**Background**

A rental firm lends handling cells to packing halls, often for a few weeks at a time. The crews change, many are new to robots, and knocks and overruns are normal. The firm needs a six-axis industrial robot arm with its stand and a suction gripper, to move cartons between belts. The control cabinets are the firm's own and stay separate.

**Goals**

- Reach 1373 mm from the first, vertical axis to the wrist centre, and carry 6 kg at the tool flange, tool included.
- Lift cartons of up to 1.5 kg at 10 m/s², held with twice the force they need.
- Have the full reach at belts 800 mm above the floor.
- Turn through at least 300° about the vertical. The first three axes must do 130°/s and the last three 350°/s.
- Set cartons down within ±1 mm.
- If electric power fails, the arm stays put and the carton stays held. An unplugged arm still knows its axis positions.
- The end stops of the first three axes survive full drive torque.
- Some hirers will later measure forces at the tool; the arm should be ready for that.

**Constraints**

- 1,500 a year. This is a middle-priced product: cost matters, but less than days out of hire.
- It is fixed to the floor within a 500 mm square and weighs at most 250 kg with stand and gripper.
- Tool flange to ISO 9409-1-40-4-M6.
- The cabinets supply 200 V servo power, 90 V for brakes, 5 V for encoders and 24 V, through two size 10B rectangular connectors. Air comes at 6 bar in 6 mm hose.
- Halls are dusty, at 5 to 40 °C, and machines are wiped down, not hosed.
- The maker builds machinery. It has no gear grinder, and it cannot age aluminium castings to full strength.

**Design reasoning**

## Reach and belt height

The wrist centre must get 1373 mm from the vertical axis. I set the shoulder axis 150 mm forward, make the lower arm 600 mm, and put the wrist 615 mm along and 100 mm above the elbow: 150 + 600 + √(615² + 100²) = 1373 mm.

The cup hangs 392 mm below the wrist centre. At an 800 mm belt the wrist centre is then 1192 mm up. The shoulder is 450 mm above the robot's foot, so a 730 mm pedestal puts it at 1180 mm. With the cup at belt height the arm is almost level and loses no reach; over a 300 mm high carton it loses about 40 mm.

## Where the motors go

| Choice | Taken | Alternative | Why it loses |
|---|---|---|---|
| Waist, J1 | Motor 98 mm off the axis, hollow reducer | Motor on the axis | The harness would loop outside a joint that turns 340°. Here it twists in a 48 mm pipe. |
| Elbow, J3 | Motor at the elbow | Motor at the shoulder, with a parallel link | The link spares J2 only 3.7 kg × 9.81 × 0.6 m = 22 N·m, and a parallelogram locks before 180°. This joint turns 225°. |
| Forearm roll, J4 | Motor beside the axis, spur gears, hollow spindle | Motor on the axis | It would block the wrist's leads, which now pass a 28 mm bore. |
| Wrist bend, J5 | Motor in the forearm, spur gears in the fork | Motor on the bend axis, outside the fork | The 110 mm motor would reach 54 + 110 = 164 mm to the side, where the gear cover now ends at 89. |

J1 to J3 get cycloidal reducers, whose own bearings carry the links.

## Torque and speed, axis by axis

I size the drives for a harder case than the brief's: 6 kg at the cup, on top of the gripper. J5 then holds 6 × 9.81 × 0.392 = 23 N·m, plus about 7 for the gripper. The J2 and J3 loads are estimates from link masses, still to be tested.

| Axis | Motor, N·m | Ratio | Joint speed; motor speed | Must hold, N·m | Rated, N·m |
|---|---|---|---|---|---|
| J1 | 4 | 127 | 150°/s; 3,170 of 4,000 rpm | acceleration only | 400 |
| J2 | 4 | 145.6 | 160°/s; 3,880 of 4,000 | 479 | 495 |
| J3 | 2 | 141 | 170°/s; 4,000 of 5,000 | 166 | 167, reducer's limit |
| J4 | 2 | 54.8 | 400°/s; 3,650 of 5,000 | 30 | 60, teeth's limit |
| J5 | 0.65 | 53.7 | 400°/s; 3,580 of 5,000 | 30 | 31 |
| J6 | 0.4 | 50 | 500°/s; 4,170 of 5,000 | acceleration only, load centred | 14 |

The structure must pass the peaks. J2 peaks at 1,480 N·m. Ten M10 on a 50 mm radius, at 24 kN each and 0.15 friction, hold 10 × 24,000 × 0.15 × 0.05 = 1,800 N·m. The J4 spindle runs in two 60 × 78 angular-contact bearings, 46 mm apart. Their load is still to be checked against the supplier's rating.

## Close gears without a gear grinder

Play at the wrist shows at the cup, and hardened teeth can't be ground here. The J4 and J5 output gears and the wheels before them are therefore of 42CrMo4, tempered as bar and hobbed last on their ground seats. The pinion shafts are case hardened, and their seats are then ground true to the teeth. Motor pinions and second wheels are case hardened too, since distortion matters less early in a train.

Each middle gear shaft runs in two eccentric bushes, pinned at the notch that gives the right mesh. One notch is 0.012 mm of backlash. With 0.03, 0.04 and 0.08 mm in the meshes from output to motor, J5 has 0.03/38.25 + 0.04/(43.5 × 3) + 0.08/(35 × 15.4) = 1.2 mrad of play. That is 0.5 mm in all at the cup.

## Stops for hard use

- **J1:** a steel post on the base meets a dog under the turret, 127 mm from the axis. The peak of 1,200 N·m gives 9.4 kN.
- **J2:** a steel block in a 6 mm rubber buffer takes 1,480 / 0.132 = 11.2 kN. It is let 8 mm into the arm, so the pocket's wall helps its two screws.
- **J3:** a 28 mm steel pin, 23 mm deep in the arm, meets two lugs on the elbow at 412 / 0.092 = 4.5 kN, with the motor held to the peak that the reducer may take.

## Gripper

A 35 mm cup at 0.8 bar pulls 962 mm² × 0.08 N/mm² = 77 N. A 1.5 kg carton lifted at 10 m/s² needs 1.5 × 19.8 = 30 N. The valve is open at rest, so a power failure leaves the vacuum on while the air supply lasts. The tool's plates are hollowed; the tool weighs about 4.1 kg, which leaves 1.9 kg for a carton. A six-axis force sensor sits in the stack, with its cable left off until a hirer wants it.

## Materials and processes

At 1,500 a year, sand castings pay for their patterns and give hollow links in one piece. Iron stays low, where its mass costs no holding torque.

| Pieces | Material | Process, and what it asks |
|---|---|---|
| Pedestal | S235 | Laser-cut plates welded to a 200 × 6 tube; the top is welded on 20 thick and faced to 15, so the iron foot lies flat |
| Base, turret | Cast iron | Sand cast and machined; 1.2° draft on most walls |
| Lower arm, elbow casing, forearm, wrist housing, cable cover | A356 | Sand cast, not aged, so screws for motors and joints get 2 d of thread |
| Gear covers, wrist flange | 6061-T6 | Milled from plate; a gear cover's bearing seats and dowel holes in one set-up |
| Pinions, pinion shafts, second wheels | 16MnCr5 | Turned, hobbed, case hardened, seats ground |
| Output gears, third wheels | 42CrMo4 | Turned, seats ground, hobbed last |
| J4 spindle; J5 pivot, J2, J3 and tool adapters | 42CrMo4; C45 | Turned |
| Sheet covers, most brackets | S235, DC01 | Laser cut and bent |
| Clamp blocks, J2 buffer | NBR | Moulded |

Bought parts are the motors with brakes and absolute encoders, reducers, bearings, seals, connectors, valve, ejector, cup and force sensor.

## Cables and air

Both connectors, the air inlet and the battery case sit on one plate at the rear. The harness is clamped below and above the J1 pipe, loops past J2 and J3 in flexible conduits, and twists inside the J4 spindle. The J6 leads go through the hollow J5 pivot. Four D cells feed the encoders through their own wires, so the counts last with both plugs pulled.

## Assembly and service

1. Weld, face and paint the pedestal, then bolt on the base.
2. Add the J1 reducer, turret and motor, then the J2 reducer and lower arm.
3. Build the J4 gears into the elbow casing, grind the bearing shim to the measured stack, and hang the elbow on the arm.
4. Mount forearm, wrist and J5 gears, then the J6 unit, built aside.
5. Thread the harness from the open base to the wrist, close the clamps, and fit the covers and tool.

The connector plate and sheet covers come off with a hex key. The J1 to J4 motors unbolt from outside. The arm must be propped before the J2 or J3 motor comes off, as the brake goes with it.

## Check against the brief

| Target | Verdict |
|---|---|
| 1373 mm reach, also at the belt | Met: 1373 mm, with the cup at belt height |
| 6 kg at the flange | To be tested; by estimate the drives hold it |
| Carton held twice over | Met at 0.8 bar of vacuum: 2.6 times, hanging plumb; leaky cardboard to be tested |
| 300° turn | Met: 340° |
| 130 and 350°/s | Met: 150 and 400°/s at the slowest |
| ±1 mm set-down | To be tested; J5's teeth take ±0.25 |
| Power failure, unplugging | Arm not shown: all axes have brakes, but J2's must hold 479 / 145.6 = 3.3 N·m at the motor, and the supplier's brake torques are still to be compared with the loads. Axis positions met while the battery lasts; its life unplugged is to be worked out. Carton missed: the open valve holds it only while the air supply lasts |
| Stops at full torque | To be tested, once the stresses in post, block and pin are worked out and the J3 lug is protected |
| Force measurement | Partly met: sensor and strain relief fitted; the cable's way along the arm isn't in the model yet and must be laid out |
| 500 mm square, 250 kg | Met: 450 mm; 212 kg estimated |
| Flange and connectors | Met: four M6 on a 40 mm circle, 25 mm centring bore; two 10B housings |
| Dust, wiping, 5 to 40 °C | To be tested |
| Cost | Not costed; castings and bought parts need prices at 1,500 a year |

I accept these weak spots:

- J2, J3 and J5 have less than 4% in hand in the harder load case.
- With this gripper on, J6 turns all round only while J5 is within about ±110°, and whether the air hose outside the wrist has the slack for it is still to be tested.
- The first castings are to be cut open to look for shrinkage.

Two more stay open:

- A full-speed overrun can dent the J3 lug, so it is inspected after one. As overruns are normal here, the lug needs a steel face or the pin a rubber buffer before release; the model has neither.
- The tempered teeth run close to their allowed flank pressure. The sum over their life must come first, and wider gears if it fails.

I don't accept that the carton drops if the air fails, as it can hit someone. Before release, the air supply must get a pressure switch that makes the arm set the carton down and, behind a check valve, a tank that lasts until it has done so or, in a power cut, until the crew has taken the carton off. The tank's size is still to be worked out. The ejector's 0.7 mm nozzle passes about 0.45 l of free air a second, so each litre of tank, falling from 6 to 4 bar, lasts 2 / 0.45 = 4.4 s, and a minute takes about 14 l. Trials must show how long a crew needs and how low the pressure may fall under leaky cardboard; only then can the tank, the valve and the switch with its wires be given their places. The model still lacks the switch, the check valve and the tank.

design.py (build123d, millimetres) builds the pieces and their assembly, and ends with product, the parts list, where each made piece names the folder of its shop programs. Its other words: bodies: what moves as one, the first standing still; joins: how the copies of a body hold; joints: a tree, each at 0 in the pose drawn; couples: gears, screws, belts and cables; order: each copy with the way it comes from, and how far; show: about six seconds of the product at work; stands: false if it is held, hung or bolted down; mounted: what a wall, door or bench holds; yearly: how many are made in a year; spec: the ratings, loads, sizes and flows of such a product; drives: what moves each axis; tools: tool points with their payload; harnesses: wires and cables with their ends, holds and runs, cut to length; tolerances: datums, sizes and fits that matter, by piece. Part 1 of 5:

FILE: design.py
"""Six-axis handling arm, 6 kg payload and 1373 mm reach, on a pedestal, with force sensor and suction gripper."""
import contextlib
import functools
from math import acos, asin, atan2, copysign, cos, degrees, hypot, pi, radians, sin, sqrt, tan
from typing import NamedTuple

from build123d import *


# Each link has x forward, y to the robot's left and z up when the lower arm is upright and the forearm level.
# An outline lies across an axis and names the two other coordinates in their order: (y, z), (x, z) or (x, y).


class Holes(NamedTuple):
    """Like holes in the face that looks toward `side` and lies at `at`."""
    side: str
    at: float
    spots: list
    d: float
    depth: float
    kind: str = "drill"  # drill, ream or tap
    through: bool = True
    seat: tuple = ()  # counterbore: diameter, depth
    sink: float = 0  # countersink's diameter
    fine: float = 0  # pitch of a fine thread

    @property
    def pitch(self):
        return self.fine or PITCH[self.d]


class Bore(NamedTuple):
    """A round seat, milled from `top` to `floor`."""
    side: str
    centre: tuple
    d: float
    top: float
    floor: float
    lead: float = 0  # lead-in chamfer


class Flat(NamedTuple):
    """All that stands above `floor` inside the outline is milled away."""
    side: str
    corners: list
    top: float
    floor: float


class Round(NamedTuple):
    """A turned shape along z from `start`; each step is (diameter, the z at which it ends)."""
    start: float
    outside: list
    inside: list = ()
    lead: float = 0.5  # chamfer on each outer corner
    cone: tuple = (0, None)  # diameter and z at which the lead-in for a lip seal starts

    @property
    def end(self):
        return self.outside[-1][1]


class Gear(NamedTuple):
    module: float
    teeth: int
    start: float
    end: float
    thin: float = 0.02  # its teeth's share of the backlash

    @property
    def r(self):
        return self.module * self.teeth / 2

    @property
    def tip(self):
        return self.module * (self.teeth + 2)


class Stage(NamedTuple):
    """A pinion shaft with its wheel."""
    name: str
    centre: tuple
    drives: tuple  # centre of the gear that its pinion drives
    wheel: Gear
    pinion: Gear
    bearing: str = "Shaft bearing"

    @property
    def across(self):
        return heading(self.centre, self.drives) - 90


class Motor(NamedTuple):
    name: str
    size: float
    corner: float  # radius over the flange's corners
    flange: float
    length: float  # with the brake, without the pulse coder
    brake: float
    coder: tuple  # across, long
    pilot: tuple  # diameter, length
    circle: float
    bolt: int
    shaft: float
    seat: tuple  # from, to
    key: float
    stud: tuple  # thread, z of its tip

    @property
    def spots(self):
        return ring(self.circle / 2, 4, 45)


def sign(side):
    return -1 if side[0] == "-" else 1


def polar(r, angle, centre=(0, 0)):
    return centre[0] + r * cos(radians(angle)), centre[1] + r * sin(radians(angle))


def ring(r, count, first=0, centre=(0, 0)):
    return [polar(r, first + 360 * k / count, centre) for k in range(count)]


def grid(us, vs):
    return [(u, v) for u in us for v in vs]


def shifted(spots, by):
    return [(p[0] + by[0], p[1] + by[1], *p[2:]) for p in spots]


def rect(u0, u1, v0, v1, r=0):
    return [(u0, v0, r), (u1, v0, r), (u1, v1, r), (u0, v1, r)]


def both_u(corners):
    """The right half of an outline, completed by its mirror image."""
    return corners + [(-p[0], *p[1:]) for p in corners[::-1] if p[0]]


def both_v(corners):
    return corners + [(p[0], -p[1], *p[2:]) for p in corners[::-1] if p[1]]


def heading(a, b):
    return degrees(atan2(b[1] - a[1], b[0] - a[0]))


def apex(a, to_a, b, to_b):
    """The point at the given distances from a and b, left of the line from a to b."""
    span = hypot(b[0] - a[0], b[1] - a[1])
    return polar(to_a, heading(a, b) + degrees(acos((to_a**2 + span**2 - to_b**2) / (2 * to_a * span))), a)


# ---------------------------------------------------------------- sizes: axes
J2_X, J2_Z, ARM, J4_Z, FOREARM, WRIST = 150, 450, 600, 100, 615, 100
J2, J3, J4, J5 = (J2_X, J2_Z), (0, ARM), (0, J4_Z), (FOREARM, 0)
MIDDLE = (0, 0)
POSE = {"J1": 67, "J2": 38, "J3": -27, "J4": 0, "J5": 78, "J6": -45}
TRAVEL = {"J1": (-170, 170), "J2": (-90, 160), "J3": (-145, 80), "J4": (-190, 190), "J5": (-140, 140), "J6": (-360, 360)}

# ---------------------------------------------------------------- sizes: standards
PITCH = {3: 0.5, 4: 0.7, 5: 0.8, 6: 1, 8: 1.25, 10: 1.5, 12: 1.75, 16: 2}
CLEAR = {3: 3.4, 4: 4.5, 5: 5.5, 6: 6.6, 8: 9, 10: 11, 12: 13, 16: 18}
CAP_HEAD = {3: (5.5, 2.5), 4: (7, 3), 5: (8.5, 4), 6: (10, 5), 8: (13, 6), 10: (16, 8), 12: (18, 10), 16: (24, 14)}
NUT = {4: (7, 3.2), 5: (8, 4.7), 6: (10, 5.2), 10: (16, 8.4), 16: (24, 14.8)}
DRAFT, DRILL_POINT = 1.2, 140
# Backlash is 0.08 at the J4 and J5 motors' pinions, which are quenched and run on fixed centres, 0.04 in the second meshes and 0.03 at the output gears.
# Of the last, 20 K of cooling takes 0.012 and the runout of both gears (0.02 each, on the dial) 0.015.
PINION_PLAY, OUTPUT_PLAY = 0.06, 0.015
SEAL_LEAD = 30  # degrees; each seal goes on over a cone that starts 4 under its shaft (ISO 6194)
SHEET, COVER_T, BRACKET_T = 2, 3, 4
TERMINAL, CLINCH_HOLE, GLAND_HOLE, WASHER_M4 = 1, 5.4, 16.2, (4.3, 9, 0.8)
SHIM, SHIM_STRIP = 0.6, 0.8  # each shim is ground from strip to suit the stack measured on its robot: 0.45 to 0.75, within 0.005
MOTOR_RING = (1.5, 2.1, 1.15)  # O-ring round the pilot of the 90 and 60 motors: cord
PROUD, END_PLAY = 0.5, 0.1  # of a pinion over its shaft's end; behind each bearing of a gear shaft
SHAFT_BEARINGS = {"Shaft bearing": (10, 22, 6), "Large bearing": (10, 30, 9)}
CENTRE_BEARING, J4_BEARING, J5_BEARING = (65, 85, 10), (60, 78, 10), (45, 58, 7)
CENTRE_SEAT, J4_SEAT, J5_SEAT = CENTRE_BEARING[1] + 0.02, J4_BEARING[1] - 0.02, J5_BEARING[1] + 0.01  # H7, N7, H7
J1_SEAL, J4_SEAL, J5_SEAL = (55, 63, 5), (70, 78, 5), (42, 52, 4)
WHEEL_KEY, SPINDLE_KEY = (4, 4, 8), (10, 8, 22)  # wide, high, long
# Each gear shaft runs in two eccentric bushes, which take the error of the bored centres out of its pinion's backlash. Both are turned to the same notch,
# and a pin holds each there; one notch is 0.012 of backlash
ECCENTRIC, BUSH_WALL, BUSH_LIP, BUSH_FLANGE = 0.08, 2, (2.5, 0.8), (2.5, 1.5)  # lip and flange: wide, thick
BUSH_PIN, BUSH_NOTCHES = (2, 6), range(-84, 85, 12)
BIG = Motor("Motor 130", 130, 83, 8, 177, 52, (82, 32), (110, 6), 145, 8, 16, (20, 42), 5, (10, 53))
MID = Motor("Motor 90", 90, 58, 6, 135, 40, (76, 22), (80, 3), 100, 6, 10, (10, 24), 3, (5, 32))
SMALL = Motor("Motor 60", 60, 39.5, 5, 78, 26, (44, 22), (50, 3), 70, 5, 9, (3.5, 26), 3, ())
LONG = SMALL._replace(name="Motor 60L", length=88)


def ring_seat(m, side, centre, face):
    """The motor's flange bears on the metal round it."""
    _, wide, deep = MOTOR_RING
    return Bore(side, centre, m.pilot[0] + 2 * wide, face, face - sign(side) * deep)


def bush_centre(stage):
    return polar(-ECCENTRIC, stage.across, stage.centre)


def bush_blank(bearing):
    """z counts from the wall's face."""
    _, outside, wide = SHAFT_BEARINGS[bearing]
    body, floor = outside + 2 * BUSH_WALL, -wide - END_PLAY
    return Round(floor - BUSH_LIP[1], [(body - 0.01, -BUSH_FLANGE[1]), (body + 2 * BUSH_FLANGE[0], 0)], [(outside - 2 * BUSH_LIP[0], floor), (outside - 0.6, 0)], 0.2)


def bush_pocket(bearing):
    _, outside, wide = SHAFT_BEARINGS[bearing]
    return Bore("+Z", (ECCENTRIC, 0), outside + 0.005, 0, -wide - END_PLAY, 0.5)  # H6


def bush_seats(stages, side, face):
    """The seats of the bushes in a wall, with room for their flanges and the holes for their pins."""
    cuts, sunk = {}, BUSH_FLANGE[1] + 0.1
    ledge = face - sign(side) * sunk
    for stage in stages:
        blank, centre = bush_blank(stage.bearing), bush_centre(stage)
        (body, _), (flange, _) = blank.outside
        cuts[stage.name + " recess"] = Bore(side, centre, flange + BUSH_PIN[0] + 0.5, face, ledge)
        cuts[stage.name + " seat"] = Bore(side, centre, round(body), ledge, face + sign(side) * blank.start, 0.3)
        cuts[stage.name + " pin"] = Holes(side, ledge, [polar(flange / 2, stage.across, centre)], BUSH_PIN[0], BUSH_PIN[1] - sunk, "ream", False)
    return cuts


# ---------------------------------------------------------------- sizes: pedestal and base
PEDESTAL = 730
FOOT_PLATE, TOP_PLATE, COLUMN = (450, 20), (310, 15), (200, 6, 18)
TOP_CORNER = 8
TOP_STOCK = 20  # the top is welded on this thick and then faced, so that the iron foot lies flat
COLUMN_LENGTH = PEDESTAL - FOOT_PLATE[1] - TOP_PLATE[1]
FOOT_BOLTS = grid((-130, 130), (-130, 130))
ANCHOR_HOLES = Holes("+Z", FOOT_PLATE[1], grid((-185, 185), (-185, 185)), 22, FOOT_PLATE[1])
VENT_HOLE = Holes("+Z", FOOT_PLATE[1], [MIDDLE], 40, FOOT_PLATE[1])
TOP_HOLES = Holes("+Z", TOP_PLATE[1], FOOT_BOLTS, CLEAR[16], TOP_PLATE[1])
COLUMN_HOLES = Holes("+Y", COLUMN[0] / 2, grid((-38, 38), [COLUMN_LENGTH - 77]), 8, COLUMN[1], "tap")

FOOT, FOOT_TOP, DRUM_R, BASE_TOP, BASE_BACK, BOX_HALF, BASE_WALL = 150, 14, 140, 215, -155, 105, 8
J1_SEAT, J1_CARRIER_D, J1_BORE, J1_CASE_D, J1_SPIGOT, TURRET_FLOOR = 211, 176, 57, 222, 182, 278
J1_CARRIER_BOLTS, PIPE_BOLTS = ring(70, 6, 30), ring(34, 4, 45)
PIPE = Round(196, [(54.95, 202), (79, 206), (J1_SEAL[0], 342)], [(48, 342)], cone=(J1_SEAL[0] - 4, 342))
PIPE_HOLES = Holes("-Z", 202, PIPE_BOLTS, CLEAR[4], 4)
STOP_R, NIPPLE_Z, GREASE_WAY = 127, 202, (58, 0)
STOP_BOLTS, PANEL_BOLTS = grid([-STOP_R], (-32, 32)), grid((-92, 92), (22, 198))
SILL, SILL_BOLTS, BASE_EARTH = BASE_BACK + 10, grid((-32, -21), [22]), (-58, 22)  # the recess behind the connector plate
RATING_PLATE, RATING_PLATE_AT = (30, 62, 0.5), (-122, 168)
DATUM_PADS, DATUM_Y = [rect(x - 10, x + 10, -1.5, FOOT_TOP + 0.5) for x, _ in FOOT_BOLTS[::2]], FOOT + 2  # milled faces on the foot's sides, by which it is lined up
BASE_CUTS = {
    "foot": Flat("-Z", rect(-170, 170, -160, 160), -8, 0),
    "foot holes": Holes("-Z", 0, FOOT_BOLTS, CLEAR[16], 18),
    "datum pads": [Flat(side, pad, sign(side) * (DATUM_Y + 3), sign(side) * DATUM_Y) for side in ("+Y", "-Y") for pad in DATUM_PADS],
    "bolt seats": [Bore("+Z", p, 30, 20, FOOT_TOP) for p in FOOT_BOLTS],
    "reducer seat": Bore("+Z", MIDDLE, J1_CARRIER_D, BASE_TOP + 1, J1_SEAT),
    "pipe seat": Bore("+Z", MIDDLE, 80, J1_SEAT, PIPE_HOLES.at, 0.5),
    "pipe ring seat": Bore("+Z", MIDDLE, 60.4, PIPE_HOLES.at, PIPE_HOLES.at - 1.5),
    "pipe bore": Bore("+Z", MIDDLE, 55, PIPE_HOLES.at - 1.5, 183, 0.3),
    "stopper seat": Flat("+Z", rect(-STOP_R - 14, -STOP_R + 14, -50, 50, 10.5), BASE_TOP + 1, 212),
    "reducer threads": Holes("+Z", J1_SEAT, J1_CARRIER_BOLTS, 12, 19, "tap", False),
    "pipe threads": Holes("+Z", PIPE_HOLES.at, PIPE_BOLTS, 4, 8, "tap", False),
    "stopper threads": Holes("+Z", 212, STOP_BOLTS, 10, 18, "tap", False),
    "grease riser": Holes("+Z", J1_SEAT, [GREASE_WAY], 6, 8, through=False),
    "back": Flat("-X", rect(-160, 160, -10, 220), -165, BASE_BACK),
    "panel threads": Holes("-X", BASE_BACK, PANEL_BOLTS, 8, 15, "tap", False),
    "sill": Flat("-X", rect(-70, -6, 13, 42, 8.5), BASE_BACK, SILL),
    "sill threads": Holes("-X", SILL, [*SILL_BOLTS, BASE_EARTH], 5, 10, "tap", False),
    "nipple seat": Flat("+X", rect(-40, 40, 190, 230), 145, 136),
    "grease way": Holes("+X", 136, [(0, NIPPLE_Z)], 9, 82, through=False),
    "nipple thread": Holes("+X", 136, [(0, NIPPLE_Z)], 10, 9, "tap", False, fine=1),
}
STOPPER = (25, 42, 12, 9, 64)  # thick, half length, foot, half width of the post, high
STOPPER_HOLES = Holes("-Z", 0, shifted(STOP_BOLTS, (STOP_R, 0)), CLEAR[10], STOPPER[2])

# The connector plate takes two size 10B rectangular housings: screws on 83 x 32, cut-out 65 x 35.
PANEL_T, SOCKET_BOLTS = 4, grid((-41.5, 41.5), (-16, 16))
POWER_AT, SIGNAL_AT, BATTERY_AT, AIR_AT, EARTH_AT = (50, 137), (26, 58), (-36, 142), (-35, 84), (-62, 52)
BATTERY_BOLTS = grid((-41, 41), (-24, 24))
PANEL_THREADS = {
    "power": Holes("+Z", PANEL_T, shifted([p[::-1] for p in SOCKET_BOLTS], POWER_AT), 4, PANEL_T, "tap"),
    "signal": Holes("+Z", PANEL_T, shifted(SOCKET_BOLTS, SIGNAL_AT), 4, PANEL_T, "tap"),
    "battery": Holes("+Z", PANEL_T, shifted(BATTERY_BOLTS, BATTERY_AT), 4, PANEL_T, "tap"),
    "earth": Holes("+Z", PANEL_T, [EARTH_AT], 5, PANEL_T, "tap"),
}
# A cushioned clamp below and above the pipe holds the harness on the J1 axis; the lower one's screw faces the base's opening
CUSHION, SMALL_CUSHION = (20.5, 13.5, 21), (10, 8, 15)  # bore, height of its middle, screw from its middle
J1_CLAMP_Z, BRACKET_Z, BASE_TONGUE_Y, TURRET_TONGUE_Y = (60, 405), 42, (-39, -14), (-6, 30)
TONGUE_THREAD = Holes("-X", CUSHION[1], [(-CUSHION[2], J1_CLAMP_Z[0])], 4, BRACKET_T, "tap")
TONGUE_HOLE = Holes("+X", -CUSHION[1], [(CUSHION[2], J1_CLAMP_Z[1])], CLEAR[4], BRACKET_T)

# ---------------------------------------------------------------- sizes: turret
TURRET_PARTING, TABLE_R, TABLE_TOP, DECK, HOUSING_R = 18, 120, 321, 343, 100
J2_MOTOR_Y, REDUCER_Y, CARRIER_Y, ADAPTER_Y = 55, 80, 131, 136
J1_RATIO, J2_RATIO, J3_RATIO, J6_RATIO = 32.54, 145.61, 141, 50
CENTRE_GEAR, J1_PINION = Gear(2, 78, 303, 318), Gear(2, 20, BIG.seat[0], BIG.seat[1] + PROUD, PINION_PLAY)
J1_MOTOR = (0, -CENTRE_GEAR.r - J1_PINION.r)
GEAR_ROOM_TOP, CENTRE_BEARING_Z, TURRET_BOLT_SEAT = 322, 321, 316
J1_CASE_BOLTS = [polar(102, a) for a in (67.5, 90, 112.5, 146.25, 191.25, 213.75, 326.25, 348.75)]
J2_CASE_HOLES, J2_CASE_D, J2_SPIGOT, J2_FLOOR = ring(84, 16), 183, 151, 75
J2_CASE_BOLTS = J2_CASE_HOLES[1::2]
TURRET_BRACKET_BOLTS, J1_OUTLET, J1_OUTLET_Y, J2_INLET = grid([-66], (-8, 42)), (0, 308), -162, (J2_X - 14, 64)
TURRET_CLAMP, TURRET_CLAMP_TURN, SADDLE_BOLTS = (-82, 73), -15, ring(35, 2)  # inboard of the lower arm, which passes it on the way to its stop
SADDLE_THREADS = Holes("+Z", DECK + BRACKET_T, ring(SADDLE_BOLTS[0][0], 2, TURRET_CLAMP_TURN, TURRET_CLAMP), 4, BRACKET_T, "tap")
SHIELD, SHIELD_Y, SHIELD_FOOT = [(-84, 362), (44, 362, 4), (44, 476, 4), (-63, 476, 4), (-84, 392, 20)], -31, (-56, 49)
TURRET_CUTS = {
    "floor": Flat("-Z", rect(-150, 160, -180, 130), 268, TURRET_FLOOR),
    "spigot": Bore("-Z", MIDDLE, J1_SPIGOT, TURRET_FLOOR, 285, 0.8),
    "bearing seat": Bore("-Z", MIDDLE, CENTRE_SEAT, GEAR_ROOM_TOP, CENTRE_BEARING_Z + CENTRE_BEARING[2], 1),
    "bearing relief": Bore("-Z", MIDDLE, 77, 331, 332),
    "seal seat": Bore("-Z", MIDDLE, J1_SEAL[1], 332, 332 + J1_SEAL[2], 0.5),
    "pipe way": Bore("-Z", MIDDLE, J1_BORE, 332 + J1_SEAL[2], 350),
    "harness room": Bore("+Z", MIDDLE, 68, 400, DECK + 2),
    "bolt holes": Holes("-Z", TURRET_FLOOR, J1_CASE_BOLTS, CLEAR[10], 62),
    "dog thread": Holes("-Z", TURRET_FLOOR, [(STOP_R, 0)], 16, 24, "tap", False),
    "deck": Flat("+Z", [(-115, -190), (115, -190), (115, -32), (-36, -32), (-36, 125), (-115, 125)], 352, DECK),
    "J1 pilot": Bore("+Z", J1_MOTOR, BIG.pilot[0], DECK, DECK - 8.4, 0.8),
    "pinion room": Bore("+Z", J1_MOTOR, 50, DECK - 8.4, 288),
    "J1 motor threads": Holes("+Z", DECK, shifted(BIG.spots, J1_MOTOR), 8, 14, "tap", False),
    "bracket threads": Holes("+Z", DECK, TURRET_BRACKET_BOLTS, 6, 12, "tap", False),
    "room for a screw tip": Bore("+Z", SADDLE_THREADS.spots[0], 16, DECK, DECK - 3),
    "bolt seats": [Bore("+Z", p, 18, DECK + 1, TURRET_BOLT_SEAT) for p in J1_CASE_BOLTS],
    "eyebolt thread": Holes("-Z", 305, [(-130, 0)], 10, 15, "tap"),
    "front eyebolt seat": Bore("+Z", (J2_X, 36), 26, 552, 548),
    "front eyebolt thread": Holes("+Z", 548, [(J2_X, 36)], 10, 14, "tap"),
    "reducer face": Bore("+Y", J2, 196, 85, REDUCER_Y),
    "J2 spigot": Bore("+Y", J2, J2_SPIGOT, REDUCER_Y, J2_FLOOR, 0.8),
    "J2 pilot": Bore("+Y", J2, BIG.pilot[0], J2_FLOOR, 51),
    "J2 case threads": Holes("+Y", REDUCER_Y, shifted(J2_CASE_BOLTS, J2), 8, 14, "tap", False),
    "J2 motor seat": Bore("-Y", J2, 168, 45, J2_MOTOR_Y),
    "J2 ring seat": Bore("-Y", J2, 121, J2_MOTOR_Y, J2_MOTOR_Y + 2.4),
    "J2 motor threads": Holes("-Y", J2_MOTOR_Y, shifted(BIG.spots, J2), 8, 14, "tap", False),
    "spare threads": Holes("-Y", J2_MOTOR_Y, ring(BIG.circle / 2, 4, centre=J2)[:3], 8, 12, "tap", False),
    "J1 outlet seat": Bore("-Y", J1_OUTLET, 22, -166, J1_OUTLET_Y),
    "J1 outlet": Holes("-Y", J1_OUTLET_Y, [J1_OUTLET], 8.5, 42),
    "J1 outlet thread": Holes("-Y", J1_OUTLET_Y, [J1_OUTLET], 10, 19, "tap", False),
    "nipple seat": Bore("+Z", J2_INLET, 16, 552, 546),
    "grease way": Holes("+Z", 546, [J2_INLET], 9, 46),
    "nipple thread": Holes("+Z", 546, [J2_INLET], 10, 9, "tap", False, fine=1),
}
J1_PINION_BLANK = Round(BIG.seat[0], [(J1_PINION.tip, J1_PINION.end)], [(BIG.shaft, J1_PINION.end)], 0.3)
# Draw bolts lengthen the motor shafts; z counts from the motor's face
DRAW_THREAD = 11
J2_DRAW_BOLT = Round(BIG.seat[1], [(14, 63), (6, 76)])
J3_DRAW_BOLT = Round(MID.seat[1], [(9, 72), (5, 86)])
J2_DRAW_THREAD = Holes("-Z", J2_DRAW_BOLT.start, [MIDDLE], BIG.stud[0], 13.5, "tap", False)
J3_DRAW_THREAD = Holes("-Z", J3_DRAW_BOLT.start, [MIDDLE], MID.stud[0], 9.5, "tap", False)

# ---------------------------------------------------------------- sizes: lower arm
ARM_INNER, ARM_PARTING, ARM_OUTER, HUB_R, TOP_HUB_R = 97, 118, 166, 89, 75
ARM_OUTLINE = both_u([(HUB_R, -HUB_R, HUB_R), (HUB_R, 40, 200), (61, 205, 300), (61, 490, 200), (TOP_HUB_R, 575, 200), (TOP_HUB_R, ARM + TOP_HUB_R, TOP_HUB_R)])
ARM_WEB = (ARM_PARTING, 128)
ARM_POCKETS = [both_u([(0, 330, 5), (50, 478, 9)]), both_u([(22, 152, 14), (38, 190, 30), (0, 312, 5)]),
               *([(s * 49, 185, 5), (s * 49, 456, 5), (s * 8, 321, 30)] for s in (1, -1))]
COVER_BOLTS = grid((-35, 35), (220, 430))
ARM_CHANNEL = both_u([(35, 92, 12), *(p for _, z in COVER_BOLTS[:2] for p in ((35, z - 24, 12), (24, z - 10, 12), (24, z + 10, 12), (35, z + 24, 12))), (35, 526, 12)])
J2_ARM_BOLTS = [polar(50, a + b) for a in (90, 270) for b in (-40, -20, 0, 20, 40)]
J3_ARM_BOLTS = [polar(36, a + b) for a in (0, 180) for b in (-36, 0, 36)]
J2_PLUGS = ring(50, 2)
# The J2 stopper is a steel block in a rubber buffer. It is let into the arm, so that the pocket's wall takes the blow and not the two screws.
J2_STOPPER, J2_STOPPER_Y, J2_STOPPER_BOLTS = rect(-42, 42, 120, 144, 6.5), (80, 105), grid((-30, 30), [132])
J2_STOPPER_HOLES = Holes("-Y", J2_STOPPER_Y[0], J2_STOPPER_BOLTS, CLEAR[10], J2_STOPPER_Y[1] - J2_STOPPER_Y[0], seat=(17, 11))
BUFFER_WALL, BUFFER_HIGH, J2_LUG_Y, J2_OVERRUN = 6, 16, 94.5, 1.5  # the turret's lugs stand so far past each end of the travel
EAR, EAR_Y, EAR_HOLE = [(-86, 20), (-100, -50, 10), (-68, -50), (-80, -20)], (133, 141), (-88, -40)
J3_DOG, J3_DOG_Y, OVERRUN = (32, ARM - 86), 120, 2.5  # the J3 stopper meets the elbow casing so far past each end of the travel
J3_DOG_PAD = [(2, 470, 4), (56, 470, 4), (56, 541, 6), (2, 521, 6)]  # it is let into this pad, so that the seat's wall takes the blow and not the screw
J2_PLATE, J3_PLATE = (124, 80, 164, 5), (92, 24, 161, 4)  # outside, inside, y of its seat, thick
J2_ADAPTER = Round(-4, [(59.97, 0), (129.8, 5)])
J3_ADAPTER = Round(-4, [(39.97, 0), (99.8, 5)])
J2_ADAPTER_HOLES = [Holes("+Z", 5, J2_ARM_BOLTS, CLEAR[10], 5), Holes("+Z", 5, J2_PLUGS, CLEAR[8], 5)]
J3_ADAPTER_HOLES = [Holes("+Z", 5, J3_ARM_BOLTS, CLEAR[10], 5)]
J2_NUT_ROOM = Bore("-Z", MIDDLE, 22, J2_ADAPTER.start, 1.5)
J3_OUTLET, ARM_EARTH = Holes("+Z", J3_ADAPTER.end, [MIDDLE], 8, J3_ADAPTER.end - J3_ADAPTER.start, "tap"), (0, 321)
J3_STOPPER = Round(0, [(28, 40)], [(CLEAR[10], 29), (18, 40)], 1)  # bright bar, h9
ARM_CUTS = {
    "J2 seat": Bore("-Y", MIDDLE, 130, 133, ADAPTER_Y, 0.5),
    "J3 seat": Bore("-Y", J3, 100, 133, ADAPTER_Y, 0.5),
    "stopper pocket": Flat("-Y", J2_STOPPER, ARM_INNER - 1, J2_STOPPER_Y[1]),
    "J3 stopper seat": Bore("-Y", J3_DOG, J3_STOPPER.outside[0][0] + 0.05, ARM_INNER, J3_DOG_Y, 0.5),
    "J3 stopper thread": Holes("-Y", J3_DOG_Y, [J3_DOG], 10, 18, "tap", False),
    "ear thread": Holes("+Y", EAR_Y[1], [EAR_HOLE], 8, EAR_Y[1] - EAR_Y[0], "tap"),
    "stopper threads": Holes("-Y", J2_STOPPER_Y[1], J2_STOPPER_BOLTS, 10, 24, "tap", False),
    "bolt holes": Holes("-Y", ADAPTER_Y, J2_ARM_BOLTS + shifted(J3_ARM_BOLTS, J3), CLEAR[10], 30),
    "J2 plate seat": Bore("+Y", MIDDLE, J2_PLATE[0] + 2, ARM_OUTER + 1, J2_PLATE[2]),
    "J3 plate seat": Bore("+Y", J3, J3_PLATE[0] + 2, ARM_OUTER, J3_PLATE[2]),
    "J2 outlets": Holes("+Y", J2_PLATE[2], J2_PLUGS, CLEAR[8], J2_PLATE[2] - ADAPTER_Y),
    "J3 outlet": Holes("+Y", J3_PLATE[2], [J3], CLEAR[8], J3_PLATE[2] - ADAPTER_Y),
    "earth thread": Holes("+Y", ARM_WEB[1], [ARM_EARTH], 5, 11, "tap", False),
    "cover threads": Holes("+Y", ARM_OUTER, COVER_BOLTS, 8, 17, "tap", False),
}
COVER_HALF, COVER_FLAT, RAMP, RAMP_ANGLE, CLAMP_ON_RAMP = 43, (202, 448), 62, 32, 46
BLOCK, LIP = (46, 36, 20), 2  # rubber clamp block: wide, high, long
J2_GRIP, J3_GRIP = 26, 23.5  # its bore, 1 mm under the conduit
ELBOW_CLAMP, ELBOW_SHELF = (-27, 20), 85

# ---------------------------------------------------------------- sizes: elbow
CASING_PARTING, J3_MOTOR_Y, DISC_R, NECK_X = 36, 39, 77, 55
J4_MOTOR_X, CASE_FLOOR, CASE_FACE, CASE_FRONT, CASE_TOP = 90, 103, 141, 157, 94
J3_CASE_BOLTS, J3_CASE_D, J3_SPIGOT, J3_FLOOR = ring(66.5, 10), 145, 120, 68
CASE_OUTLINE = [(41, 97.5, 12), (-41, 95.7, 12), (-74, 63, 12), (-102, 62, 12), (-133, 30, 14), (-133, -64, 14), (-108, -93, 14), (42, -96, 12), (94, -42, 14), (94, 42, 14)]
J4_COVER_OUTLINE, J4_COVER_EDGE = [(y, min(z, CASE_TOP), r) for y, z, r in CASE_OUTLINE], 2
# The J4 train; z is the link's x, but for the motor's pinion
J4_PINION, J4_WHEEL_2, J4_PINION_2 = Gear(1, 22, MID.seat[0], MID.seat[1] + PROUD, PINION_PLAY), Gear(1, 60, 105, 113), Gear(1, 18, 113, 123)
J4_WHEEL_3, J4_PINION_3, J4_GEAR = Gear(1, 64, 114, 122), Gear(1.5, 17, 122, 135, OUTPUT_PLAY), Gear(1.5, 96, 123, 134, OUTPUT_PLAY)
J4_MOTOR = (-86, 29)
J4_MOTOR_BOLTS = shifted(MID.spots[:3], J4_MOTOR)
J4_SHAFT_2 = polar(J4_PINION.r + J4_WHEEL_2.r, -93, J4_MOTOR)
J4_SHAFT_3 = apex(MIDDLE, J4_GEAR.r + J4_PINION_3.r, J4_SHAFT_2, J4_PINION_2.r + J4_WHEEL_3.r)
J4_STAGES = [Stage("J4 third", J4_SHAFT_3, MIDDLE, J4_WHEEL_3, J4_PINION_3, "Large bearing"), Stage("J4 second", J4_SHAFT_2, J4_SHAFT_3, J4_WHEEL_2, J4_PINION_2)]
WHEEL_BORE, WHEEL_SEAT, JOURNAL = 12, 12.03, 10.005
J4_PINION_BLANK = Round(MID.seat[0], [(J4_PINION.tip, J4_PINION.end)], [(MID.shaft, J4_PINION.end)], 0.3)
J4_SHAFT_2_BLANK = Round(97, [(JOURNAL, CASE_FLOOR), (WHEEL_SEAT, J4_PINION_2.start), (J4_PINION_2.tip, J4_PINION_2.end), (13, CASE_FACE), (JOURNAL, 147)], lead=0.3)
J4_SHAFT_3_BLANK = Round(94, [(JOURNAL, CASE_FLOOR), (WHEEL_SEAT, J4_PINION_3.start), (J4_PINION_3.tip, J4_PINION_3.end), (14, CASE_FACE), (JOURNAL, 150)], lead=0.3)
REAR_BEARING_X, FRONT_BEARING_X, SPINDLE_KEY_X, FOREARM_ROOT = 92, 138, 122.5, 158
J4_SHIM_X = REAR_BEARING_X + J4_BEARING[2]
J4_SPACER = Round(0, [(66, 4)], [(60.1, 4)], 0.2)
# The rear seal keeps the grease off the rear bearing; it sits in a collar of the casing and runs on a sleeve that is shrunk on the spindle
COLLAR_FACE, SHRUNK_BORE = 110, 59.97
J4_SLEEVE = Round(J4_SHIM_X + SHIM, [(J4_SEAL[0], COLLAR_FACE + 1)], [(SHRUNK_BORE, COLLAR_FACE + 1)], 0.3, (J4_SEAL[0] - 4, J4_SHIM_X + SHIM))
# The output gear is shrunk on the spindle; the key clocks it and backs the fit up
J4_GEAR_BLANK = Round(J4_SLEEVE.end, [(80, J4_GEAR.start), (J4_GEAR.tip, J4_GEAR.end)], [(SHRUNK_BORE, J4_GEAR.end)], 0.3)
SPINDLE = Round(79, [(60, 89), (57, 93), (60, 148), (66, 150), (J4_SEAL[0], FOREARM_ROOT), (65, 162)], [(35, 162)], cone=(J4_SEAL[0] - 4, FOREARM_ROOT))
SPINDLE_HOLES = Holes("+Z", SPINDLE.end, ring(23, 6, 30), CLEAR[6], SPINDLE.end - SPINDLE.start)
SPINDLE_DOWELS = Holes("+Z", SPINDLE.end, ring(25, 2), 6, 8, "ream", False)
GUIDE = Round(68, [(58, SPINDLE.start - 6), (35.1, 100), (33.5, 182)], [(30, 110), (28, 182)], 1.2)  # lines the spindle and covers its screws
RETAINER = Round(135, [(132, CASE_FACE - 0.15)], [(73, FRONT_BEARING_X), (78.2, CASE_FACE - 0.15)])  # it bears on the ring, not on the cover
RETAINER_THREADS = Holes("+Z", RETAINER.end, ring(60, 6, 30), 5, RETAINER.end - RETAINER.start, "tap")
SEAL_WASHER = (5.7, 9, 1)  # bonded seal M5 under each of the retainer's screws, whose holes in the cover open into the grease
HEAD_SEAT = (10, 2)
WASHER_SEAT = (HEAD_SEAT[0], HEAD_SEAT[1] + SEAL_WASHER[2])
CASE_BOLTS = [(36, 86), (86, 36), (86, -36), (36, -87), (-32, -87), (-101, -85), (-125, -48), (-124, 25), (-92, 54), (-36, 86)]
CASE_DOWELS, J4_OUTLET, J4_INLET = [(86, 0), (-117, -66)], (-62, 50), (128, J4_Z - 12)
DOWEL_POSITION = 0.03  # zone of the dowel holes in the J4 and J5 gear cases and their covers
SIDE_PAD, SIDE_PAD_Y = rect(70, 121, J4_Z - 54, J4_Z + 54, 12), -136
LUG_R, LUG_Y, LUG_THICK = (70, 100), 93, 26
BOX_BOLTS, ELBOW_COVER_BOLTS, SHELF_BOLTS = grid((82, 124), (-18, 18)), [(38, 121), (-7, 140)], grid((-34, -14), [57])
CASING_CUTS = {
    "face": Flat("+X", rect(-140, 100, -5, 200), 150, CASE_FACE),
    **bush_seats([s._replace(centre=c, drives=d) for s in J4_STAGES for c, d in [shifted([s.centre, s.drives], J4)]], "+X", CASE_FLOOR),
    "pinion way": Bore("+X", *shifted([J4_MOTOR], J4), 28, CASE_FLOOR, 84),
    "cover threads": Holes("+X", CASE_FACE, shifted(CASE_BOLTS, J4), 5, 13, "tap", False),
    "dowels": Holes("+X", CASE_FACE, shifted(CASE_DOWELS, J4), 4, 6, "ream", False),
    "J4 motor face": Flat("-X", rect(-160, -40, -20, 220), 50, J4_MOTOR_X),
    "J4 ring seat": ring_seat(MID, "-X", *shifted([J4_MOTOR], J4), J4_MOTOR_X),
    "J4 pilot": Bore("-X", *shifted([J4_MOTOR], J4), MID.pilot[0], J4_MOTOR_X + MOTOR_RING[2], J4_MOTOR_X + 3.5),
    "J4 motor thread": Holes("-X", J4_MOTOR_X, shifted(J4_MOTOR_BOLTS[:1], J4), 6, 13.5, "tap", False),
    "J4 motor through threads": Holes("-X", J4_MOTOR_X, shifted(J4_MOTOR_BOLTS[1:], J4), 6, 16, "tap"),
    "locknut room": Bore("-X", J4, 84, 20, REAR_BEARING_X),
    "bearing seat": Bore("-X", J4, J4_SEAT, REAR_BEARING_X, 102),
    "collar": Bore("+X", J4, 96, COLLAR_FACE + 2.5, COLLAR_FACE),
    "seal seat": Bore("+X", J4, J4_SEAL[1], COLLAR_FACE, COLLAR_FACE - J4_SEAL[2], 0.5),
    "spindle way": Bore("+X", J4, 73, COLLAR_FACE - J4_SEAL[2], 101),
    "reducer face": Bore("+Y", MIDDLE, 156, 95, REDUCER_Y),
    "J3 spigot": Bore("+Y", MIDDLE, J3_SPIGOT, REDUCER_Y, J3_FLOOR, 0.8),
    "J3 pilot": Bore("+Y", MIDDLE, MID.pilot[0], J3_FLOOR, 35),
    "J3 case threads": Holes("+Y", REDUCER_Y, J3_CASE_BOLTS, 6, 14, "tap", False),
    "hood threads": Holes("+Y", 78, ELBOW_COVER_BOLTS, 6, 12, "tap", False),
    "lug thread": Holes("+Y", LUG_Y, [(78, 50)], 8, 16, "tap", False),
    "J3 motor face": Flat("-Y", rect(-100, 47, -100, 92, 10), 30, J3_MOTOR_Y),
    "J3 ring seat": ring_seat(MID, "-Y", MIDDLE, J3_MOTOR_Y),
    "J3 motor threads": Holes("-Y", J3_MOTOR_Y, MID.spots, 6, 13.5, "tap", False),
    "side pad": Flat("-Y", SIDE_PAD, SIDE_PAD_Y - 3, SIDE_PAD_Y),
    "side pad threads": Holes("-Y", SIDE_PAD_Y, grid([102], (J4_Z - 40, J4_Z, J4_Z + 40)), 6, 9, "tap", False),
    "J4 nipple seat": Bore("-Y", J4_INLET, 16, -134, -131.5),
    "J4 nipple thread": Holes("-Y", -131.5, [J4_INLET], 10, 11, "tap", fine=1),
    "shelf threads": Holes("-Y", J3_MOTOR_Y, SHELF_BOLTS, 6, 12, "tap", False),
    "top": Flat("+Z", rect(40, 160, -70, 70), 200, J4_Z + CASE_TOP),
    "box threads": Holes("+Z", J4_Z + CASE_TOP, BOX_BOLTS, 6, 12, "tap", False),
    "nipple seat": Bore("-Z", (0, 54), 16, -79, -74),
    "grease way": Holes("-Z", -74, [(0, 54)], 9, 36),
    "nipple thread": Holes("-Z", -74, [(0, 54)], 10, 9, "tap", False, fine=1),
}
J4_COVER_CUTS = {
    "bearing seat": Bore("-X", MIDDLE, J4_BEARING[1], CASE_FACE, 148, 0.5),
    "spindle way": Bore("-X", MIDDLE, 73, 148, CASE_FRONT + 5.5),
    **bush_seats(J4_STAGES, "-X", CASE_FACE),
    "dowels": Holes("-X", CASE_FACE, CASE_DOWELS, 4.02, 7, "ream", False),
    "seal seat": Bore("+X", MIDDLE, J4_SEAL[1], CASE_FRONT, CASE_FRONT - J4_SEAL[2], 0.5),
    "bolt holes": Holes("+X", CASE_FRONT, CASE_BOLTS, CLEAR[5], CASE_FRONT - CASE_FACE, seat=HEAD_SEAT),
    "retainer holes": Holes("+X", CASE_FRONT, RETAINER_THREADS.spots, CLEAR[5], CASE_FRONT - CASE_FACE, seat=WASHER_SEAT),
    "outlet": Holes("+X", CASE_FRONT, [J4_OUTLET], 6, CASE_FRONT - CASE_FACE, "tap"),
}
HOOD_PATH, HOOD_Y = [(NECK_X - 1, 206), (-36, 206), (-84, 160), (-84, 126)], (-36, 78)
HOOD_SOCKET_Y, HOOD_AIR_Y, HOOD_TIE_HOLES = 45, 0, [(-32, 190), (-24, 170), (-24, 156)]
BOX_X, BOX_Y, BOX_HIGH, BOX_SEAM = (57, 153), (-110, 73), 86, 52
BOX_GLAND, BOX_SOCKET, BOX_AIR = (-20, 34), (105, 42), (-80, 34)
BOX_LID_BOLTS = grid((79, 131), [16])
VALVE_AT, BOARD_AT, BOARD, STANDOFF = (105, -20), (105, 42), (60, 40, 1.6), 12
VALVE_HALF, VALVE_BOLTS, BOARD_BOLTS = (11, 22), [(-7, -16), (7, 16)], grid((-26, 26), (-16, 16))
STANDOFFS = shifted(VALVE_BOLTS, VALVE_AT) + shifted(BOARD_BOLTS, BOARD_AT)

# ---------------------------------------------------------------- sizes: forearm and wrist
TUBE_R, TUBE_WALL, FORK_X, FORK_INNER, FORK_OUTER = 48, 7, 509, 43, 54
J5_MOTOR_Y, GEAR_FACE, GEAR_COVER_Y, CABLE_COVER_Y = -44, -80, -89, 73
# The J5 train; z is the link's -y, but for the motor's pinion
J5_PINION, J5_WHEEL_2, J5_PINION_2 = Gear(1, 20, 11, 23, PINION_PLAY), Gear(1, 70, 56, 66), Gear(1, 17, 66, 79)
J5_WHEEL_3, J5_PINION_3, J5_GEAR = Gear(1, 87, 68, 78), Gear(1.5, 17, 55, 68, OUTPUT_PLAY), Gear(1.5, 51, 56, 67, OUTPUT_PLAY)
J5_SHAFT_3 = (FOREARM - J5_GEAR.r - J5_PINION_3.r, 0)
J5_SHAFT_2 = (J5_SHAFT_3[0] - J5_WHEEL_3.r - J5_PINION_2.r, 0)
J5_MOTOR = (J5_SHAFT_2[0] - J5_WHEEL_2.r - J5_PINION.r, 0)
J5_STAGES = [Stage("J5 third", J5_SHAFT_3, J5, J5_WHEEL_3, J5_PINION_3), Stage("J5 second", J5_SHAFT_2, J5_SHAFT_3, J5_WHEEL_2, J5_PINION_2)]
PIVOT_SEAT, HUB_FACE, J5_JOURNAL = 39.5, 41.5, J5_BEARING[0] + 0.008  # k5
HUB_PILOT, GEAR_SPIGOT = (J5_SEAL[0] - 4, HUB_FACE), (18, HUB_FACE)  # diameter, end
J5_HUB = [(J5_SEAL[0], FORK_OUTER - J5_BEARING[2]), (J5_JOURNAL, FORK_OUTER), (49, J5_GEAR.start)]
J5_PINION_BLANK = Round(SMALL.seat[0], [(17, J5_PINION.start), (J5_PINION.tip, J5_PINION.end)], [(SMALL.shaft, J5_PINION.end)], 0.3)
J5_PINION_THREADS = [Holes(side, 8.5, [(0, 7.2)], 3, 4.5, "tap") for side in ("+X", "+Y")]
J5_SHAFT_2_BLANK = Round(48, [(JOURNAL, FORK_OUTER), (WHEEL_SEAT, J5_PINION_2.start), (J5_PINION_2.tip, J5_PINION_2.end), (13, -GEAR_FACE), (JOURNAL, 86)], lead=0.3)
J5_SHAFT_3_BLANK = Round(48, [(JOURNAL, FORK_OUTER), (13, J5_PINION_3.start), (J5_PINION_3.tip, J5_PINION_3.end), (WHEEL_SEAT, -GEAR_FACE), (JOURNAL, 86)], lead=0.3)
J5_GEAR_BLANK = Round(HUB_FACE - 3, [GEAR_SPIGOT, *J5_HUB, (J5_GEAR.tip, J5_GEAR.end)], lead=0.3, cone=HUB_PILOT)

J5_GEAR_HOLES = Holes("+Z", J5_GEAR.end, ring(14, 6), CLEAR[5], J5_GEAR.end - HUB_FACE, seat=(10, 10.5))
J5_GEAR_DOWELS = Holes("-Z", HUB_FACE, ring(14, 2, 90), 4, 6, "ream", False)
PIVOT = Round(PIVOT_SEAT, [HUB_PILOT, *J5_HUB], [(21, J5_GEAR.start)], cone=HUB_PILOT)
PIVOT_HOLES = Holes("+Z", PIVOT.end, ring(15.5, 4, 45), CLEAR[4], PIVOT.end - PIVOT_SEAT, seat=(8, 4.5))
GEAR_ARM = both_v([(416, 46), (460, 53, 60), (595, 53, 60), (667, 44, 18)])
GEAR_COVER_BOLTS = grid((466, 532, 597), (-46, 46)) + grid([656], (-31, 31)) + [(423, 0)]
GEAR_COVER_DOWELS, GEAR_COVER_PLUGS = [(430, 32), (636, -42)], grid((439, 650), [0])
CABLE_ARM = both_v([(335, 46, 6), (FOREARM + 46, 46, 46)])
CABLE_HOLLOW = both_v([(341, 28, 5), (356, 28, 5), (362, 40, 5), (469, 40, 5), (476, 29, 5), (494, 29, 5), (501, 40, 5), (FOREARM + 40, 40, 40)])
# The cover's outer land bears on the forearm. Inside it a rebate holds closed-cell foam, squeezed by 1; that lifts the cover's free end by 0.04
CABLE_REBATE = both_v([(337, 33, 7), (353, 33, 4), (359, 44, 7), (471, 44, 7), (477, 36, 4), (493, 36, 4), (499, 44, 7), (FOREARM + 44, 44, 44)])
COVER_FOAM, REBATE_DEEP = 3, 2
CABLE_COVER_BOLTS, CABLE_COVER_SEAT = grid((346, 485), (-40, 40)), 60
FOREARM_EARTHS = [(351, 10), (506, -33)]  # on the cable face: the bonding wire from the base, and over the cross wall the one on to the wrist
J5_CLAMP_BOLTS, J5_TIE, CLIP_AT = grid([545], (-16, 16)), (524, 0), (477, -66, 53)
J4_CLAMP_X = 376  # a cushioned clamp on a boss in the motor room holds the harness on the J4 axis
J4_CLAMP_BOSS = rect(J4_CLAMP_X - 8, J4_CLAMP_X + 8, -22, 4, 3)
FOREARM_CUTS = {
    "gear face": Flat("-Y", rect(380, 680, -60, 60), -90, GEAR_FACE),
    "gear-side seat": Bore("-Y", J5, J5_SEAT, -FORK_OUTER, -47, 0.5),
    "gear-side seal": Bore("-Y", J5, J5_SEAL[1], -47, -42),
    **bush_seats(J5_STAGES, "-Y", -FORK_OUTER),
    "motor pilot": Bore("-Y", J5_MOTOR, SMALL.pilot[0], -FORK_OUTER, -40),
    "motor threads": Holes("-Y", -FORK_OUTER, shifted(SMALL.spots, J5_MOTOR), 5, 13, "tap"),
    "gear cover threads": Holes("-Y", GEAR_FACE, GEAR_COVER_BOLTS, 5, 13, "tap", False),
    "equipment threads": Holes("-Y", GEAR_FACE, grid([406], (-20, 20)), 6, 12, "tap", False),
    "dowels": Holes("-Y", GEAR_FACE, GEAR_COVER_DOWELS, 4, 7, "ream", False),
    "cable face": Flat("+Y", rect(320, 680, -60, 60), 62, FORK_OUTER),
    "cable-side seat": Bore("+Y", J5, J5_SEAT, FORK_OUTER, 47 - SHIM, 0.5),
    "cable-side seal": Bore("+Y", J5, J5_SEAL[1], 47 - SHIM, 42),
    "motor seat": Flat("+Y", shifted(rect(-32.5, 32.5, -32.5, 32.5, 10.5), J5_MOTOR), -38, J5_MOTOR_Y),
    "motor ring seat": ring_seat(LONG, "+Y", J5_MOTOR, J5_MOTOR_Y),
    "cable cover threads": Holes("+Y", FORK_OUTER, CABLE_COVER_BOLTS, 6, 13.5, "tap", False),
    "earth threads": Holes("+Y", FORK_OUTER, FOREARM_EARTHS, 4, 8.1, "tap", False),
    "tie recess": Bore("+Y", J5_TIE, 22, FORK_OUTER, FORK_OUTER - 4),
    "clamp threads": Holes("+Y", FORK_OUTER, J5_CLAMP_BOLTS, 4, FORK_OUTER - FORK_INNER, "tap"),
    "J4 clamp seat": Flat("+Y", rect(J4_CLAMP_X - 9, J4_CLAMP_X + 9, -23, 5), 0, -SMALL_CUSHION[1]),
    "J4 clamp thread": Holes("+Y", -SMALL_CUSHION[1], [(J4_CLAMP_X, -SMALL_CUSHION[2])], 4, 11, "tap", False),
    "clip thread": Holes("+Z", CLIP_AT[2], [CLIP_AT[:2]], 4, 10, "tap", False),
    "root face": Flat("-X", rect(-55, 55, -55, 55), 150, FOREARM_ROOT),
    "root pilot": Bore("-X", MIDDLE, SPINDLE.outside[-1][0] + 0.03, FOREARM_ROOT, SPINDLE.end, 0.5),
    "throat": Bore("-X", MIDDLE, SPINDLE.inside[0][0], SPINDLE.end, GUIDE.end),
    "root threads": Holes("-X", SPINDLE.end, SPINDLE_HOLES.spots, 6, 19, "tap"),
    "root dowels": Holes("-X", SPINDLE.end, SPINDLE_DOWELS.spots, 6.01, 9, "ream", False),
}
GEAR_COVER_CUTS = {
    **bush_seats(J5_STAGES, "+Y", GEAR_FACE),
    "dowels": Holes("+Y", GEAR_FACE, GEAR_COVER_DOWELS, 4.02, 5.5, "ream", False),
    "bolt holes": Holes("-Y", GEAR_COVER_Y, GEAR_COVER_BOLTS, CLEAR[5], GEAR_FACE - GEAR_COVER_Y, sink=11.2),
    "plug threads": Holes("-Y", GEAR_COVER_Y, GEAR_COVER_PLUGS, 6, GEAR_FACE - GEAR_COVER_Y, "tap"),
}
CABLE_COVER_CUTS = {
    "rim": Flat("-Y", rect(320, 680, -60, 60), 50, FORK_OUTER),
    "rebate": Flat("-Y", CABLE_REBATE, FORK_OUTER, FORK_OUTER + REBATE_DEEP),
    "bolt holes": Holes("-Y", FORK_OUTER, CABLE_COVER_BOLTS, CLEAR[6], 8),
    "notches": [Flat("+Y", rect(x - 6.5, x + 6.5, *sorted((z - copysign(6.5, z), z * 1.5)), 6.4), CABLE_COVER_Y + 1, CABLE_COVER_SEAT) for x, z in CABLE_COVER_BOLTS],
}
WRIST_BACK, WRIST_FACE, WRIST_HALF, FLANGE_FACE, J6_MOTOR_X = -80, 45, (41, 45), 62, 38
WRIST_BORE, WRIST_LIP, HUB_BOSS = 31.5, 10, 42  # half the width of the motor's room; length of its narrow mouth; diameter of the boss on each side
WRIST_EARTH = Holes("+X", -66, [(24, -22)], 4, 8.1, "tap", False)  # in a boss behind the motor
FLANGE_BOLTS, FLANGE_DOWELS = grid((-34, 34), (-38.5, 38.5)), ring(40, 2, 90)
FLANGE_OUTLINE = rect(-WRIST_HALF[0], WRIST_HALF[0], -WRIST_HALF[1], WRIST_HALF[1], 5)
FLANGE_BOSS = rect(-30, 30, -30, 30, 6)
# The flange bears on the housing, metal on metal; its gasket lies in a groove round the boss
FLANGE_GROOVE, GROOVE_DEEP, FLANGE_RUBBER = rect(-36, 36, -36, 36, 8), 0.8, 1
WRIST_CUTS = {
    "face": Flat("+X", rect(-50, 50, -50, 50), 55, WRIST_FACE),
    "flange threads": Holes("+X", WRIST_FACE, FLANGE_BOLTS, 5, 15, "tap", False),
    "dowels": Holes("+X", WRIST_FACE, FLANGE_DOWELS, 4, 6, "ream", False),
    "gear face": Bore("-Y", MIDDLE, HUB_BOSS + 4, -HUB_FACE - 2.5, -HUB_FACE),
    "gear threads": Holes("-Y", -HUB_FACE, J5_GEAR_HOLES.spots, 5, HUB_FACE - WRIST_BORE, "tap"),
    "gear dowels": Holes("-Y", -HUB_FACE, J5_GEAR_DOWELS.spots, 4.01, HUB_FACE - WRIST_BORE, "ream"),
    "pivot face": Bore("+Y", MIDDLE, HUB_BOSS + 4, HUB_FACE + 6, HUB_FACE),
    "pivot seat": Bore("+Y", MIDDLE, HUB_PILOT[0] + 0.02, HUB_FACE, PIVOT_SEAT),
    "cable way": Bore("+Y", MIDDLE, PIVOT.inside[0][0], PIVOT_SEAT, 30),
    "gear seat": Bore("+Y", MIDDLE, GEAR_SPIGOT[0] + 0.02, -30, 0.2 - HUB_FACE),  # bored in line with the pivot's seat
    "gear seat mouth": Bore("-Y", MIDDLE, GEAR_SPIGOT[0] + 1, -HUB_FACE, 0.5 - HUB_FACE),
    "pivot threads": Holes("+Y", PIVOT_SEAT, PIVOT_HOLES.spots, 4, PIVOT_SEAT - WRIST_BORE, "tap"),
    "earth thread": WRIST_EARTH,
}
# The strain-wave set is of size 20: circular spline 70 across with 12 holes on 62, flexspline with 6 holes on 24.
SPLINE_D, SPLINE_X, SPLINE_BOLTS, FLEX_X, FLEX_BOLTS, FLEX_BORE = 70, (56, 65), ring(31, 12, 15), (80, 84), ring(12, 6), 12
J6_D, J6_RING_X, J6_BOLTS = 86, (86, WRIST - 6), ring(39, 8, 22.5)
# O-rings close both joints of the J6 gear room, inside the screws: one round the circular spline, one under the roller ring's spigot
SPLINE_RING, ADAPTER_RING = (SPLINE_D, 1), (62, 2)
FLANGE_CUTS = {
    "spline ring seat": Bore("+X", MIDDLE, SPLINE_D + 2.8, FLANGE_FACE, FLANGE_FACE - 0.75),
    "spline seat": Bore("+X", MIDDLE, SPLINE_D + 0.02, FLANGE_FACE - 0.75, 52),
    "shaft way": Bore("+X", MIDDLE, 24, 52, 40),
    "bolt holes": Holes("+X", FLANGE_FACE, FLANGE_BOLTS, CLEAR[5], FLANGE_FACE - WRIST_FACE),
    "adapter threads": Holes("+X", FLANGE_FACE, J6_BOLTS, 3, 12.5, "tap", False),
    "motor ring seat": ring_seat(SMALL, "-X", MIDDLE, J6_MOTOR_X),
    "motor pilot": Bore("-X", MIDDLE, SMALL.pilot[0], J6_MOTOR_X + MOTOR_RING[2], J6_MOTOR_X + 3.5),
    "motor threads": Holes("-X", J6_MOTOR_X, SMALL.spots, 5, 10.3, "tap", False),
    "dowels": Holes("+X", FLANGE_FACE, FLANGE_DOWELS, 4.02, FLANGE_FACE - WRIST_FACE, "ream"),
}
J6_ADAPTER = Round(FLANGE_FACE, [(J6_D, J6_RING_X[0])], [(SPLINE_D + 0.02, SPLINE_X[1]), (55, 82.5), (66.02, J6_RING_X[0])], 0.2)
J6_ADAPTER_HOLES = [Holes("-Z", FLANGE_FACE, J6_BOLTS, CLEAR[3], J6_RING_X[0] - FLANGE_FACE), Holes("-Z", SPLINE_X[1], SPLINE_BOLTS, 3, 8.5, "tap", False)]
J6_PLUGS = [Holes(s, int(s[0] + "1") * (J6_D / 2 + 0.2), [(0, 76)], 6, 16.5, "tap") for s in ("+X", "-X")]  # grease in and out

# ---------------------------------------------------------------- sizes: tool; z counts from the tool face
TOOL_BOLTS, TOOL_PIN = ring(20, 4, 45), [(20, 0)]  # ISO 9409-1-40-4-M6
TOOL_ADAPTER = Round(-4, [(24.98, 0), (54, 14), (74, 20)], [(20, 20)])  # adapter, plates and ends are hollowed to spare the wrist
ADAPTER_BOLTS, SENSOR_BOLTS, GRIPPER_BOLTS = ring(32, 4), ring(50, 6, 30), ring(19, 4, 45)
TOOL_ADAPTER_HOLES = [Holes("+Z", 20, TOOL_BOLTS, CLEAR[6], 20, seat=(11, 12)), Holes("+Z", 20, ADAPTER_BOLTS, 5, 6, "tap"), Holes("+Z", 20, TOOL_PIN, 6.02, 20, "ream")]
SENSOR_Z, SENSOR_D, TAB_Y, TAB_BOLTS = (39, 69), 124, 56, grid([40], (48, 60))
STAY_BOLTS, STAY_TOP, HOLDER_AT = grid([48], (-7, 7)), -8, (91, 0)
SENSOR_PLATE = Round(18, [(116, SENSOR_Z[0])], [(74.04, 20), (48, SENSOR_Z[0])])
SENSOR_PLATE_HOLES = [Holes("-Z", 18, SENSOR_BOLTS, CLEAR[6], 21, seat=(11, 5)), Holes("-Z", 18, STAY_BOLTS, 4, 10, "tap", False), Holes("+Z", SENSOR_Z[0], ADAPTER_BOLTS, CLEAR[5], 19, seat=(10, 9))]
GRIPPER_PLATE = Round(SENSOR_Z[1], [(122, 87), (54, 93)], [(80, 81), (24, 93)])
GRIPPER_PLATE_HOLES = [Holes("+Z", 87, SENSOR_BOLTS, CLEAR[6], 18, seat=(11, 6)), Holes("+Z", 93, GRIPPER_BOLTS, 5, 12, "tap")]
GRIPPER, GRIPPER_WALL, GRIPPER_Z, END_T, END_HALF = 100, 2, (95, 233), 12, 47.9
END_OUTLINE = rect(-END_HALF, END_HALF, -END_HALF, END_HALF, 3)
SIDES, GRIPPER_SCREWS, GRIPPER_INLET_Z = ("+X", "+Y", "-X", "-Y"), (-33, 33), 137
END_HOLES = [Holes("+Z", END_T, GRIPPER_BOLTS, CLEAR[5], END_T), Holes("+Z", END_T, [MIDDLE], 10.5, END_T)]
END_WINDOWS = [Bore("+Z", p, 26, END_T, -0.5) for p in ring(30, 4)]
END_THREADS = [Holes(s, int(s[0] + "1") * END_HALF, grid(GRIPPER_SCREWS, [7]), 4, 9, "tap", False) for s in SIDES]
END_Z = (GRIPPER_PLATE.end, GRIPPER_Z[1] - END_T)
GRIPPER_HOLES = [Holes(s, int(s[0] + "1") * GRIPPER / 2, grid(GRIPPER_SCREWS, [z + 7 for z in END_Z]), CLEAR[4], GRIPPER_WALL) for s in SIDES]
GRIPPER_INLET = Holes("-X", -GRIPPER / 2, [(0, GRIPPER_INLET_Z)], 16.5, GRIPPER_WALL)
CUP_Z = (270, 292)

# ---------------------------------------------------------------- sketches and features
CUT, KEEP = Mode.SUBTRACT, Mode.INTERSECT


def spot(axis, w, u=0, v=0):
    """The point at w along the axis and (u, v) across it."""
    return Vector({"X": (w, u, v), "Y": (u, w, v), "Z": (u, v, w)}[axis[-1]])


def face_plane(side, w, u=0, v=0):
    return Plane(spot(side, w, u, v), spot(side, 0, 1, 0), spot(side, sign(side)))


def turns(corners):
    """For each corner of an outline: its point, its radius, the directions in and out, and the angle turned (to the left is plus)."""
    points = [Vector(*p[:2]) for p in corners]
    for k, p in enumerate(points):
        a, b = (p - points[k - 1]).normalized(), (points[(k + 1) % len(points)] - p).normalized()
        yield p, (*corners[k], 0)[2], a, b, atan2(a.cross(b).Z, a.dot(b))


def inset(corners, by):
    """The outline moved inward."""
    hand = 1 if sum(t[4] for t in turns(corners)) > 0 else -1
    moved = []
    for p, r, a, b, angle in turns(corners):
        q = p + Vector(-(a + b).Y, (a + b).X) * (hand * by / (1 + a.dot(b)))
        moved.append((q.X, q.Y, r and max(r - by * (1 if angle * hand > 0 else -1), 0)))
    return moved


def rounds(corners):
    """Start, middle and end of the arc at each corner, and its radius (minus where it turns right)."""
    for p, r, a, b, angle in turns(corners):
        reach = r * tan(abs(angle) / 2)
        middle = p + (b - a).normalized() * (r / cos(angle / 2) - r) if r else p
        yield p - a * reach, middle, p + b * reach, r if angle > 0 else -r
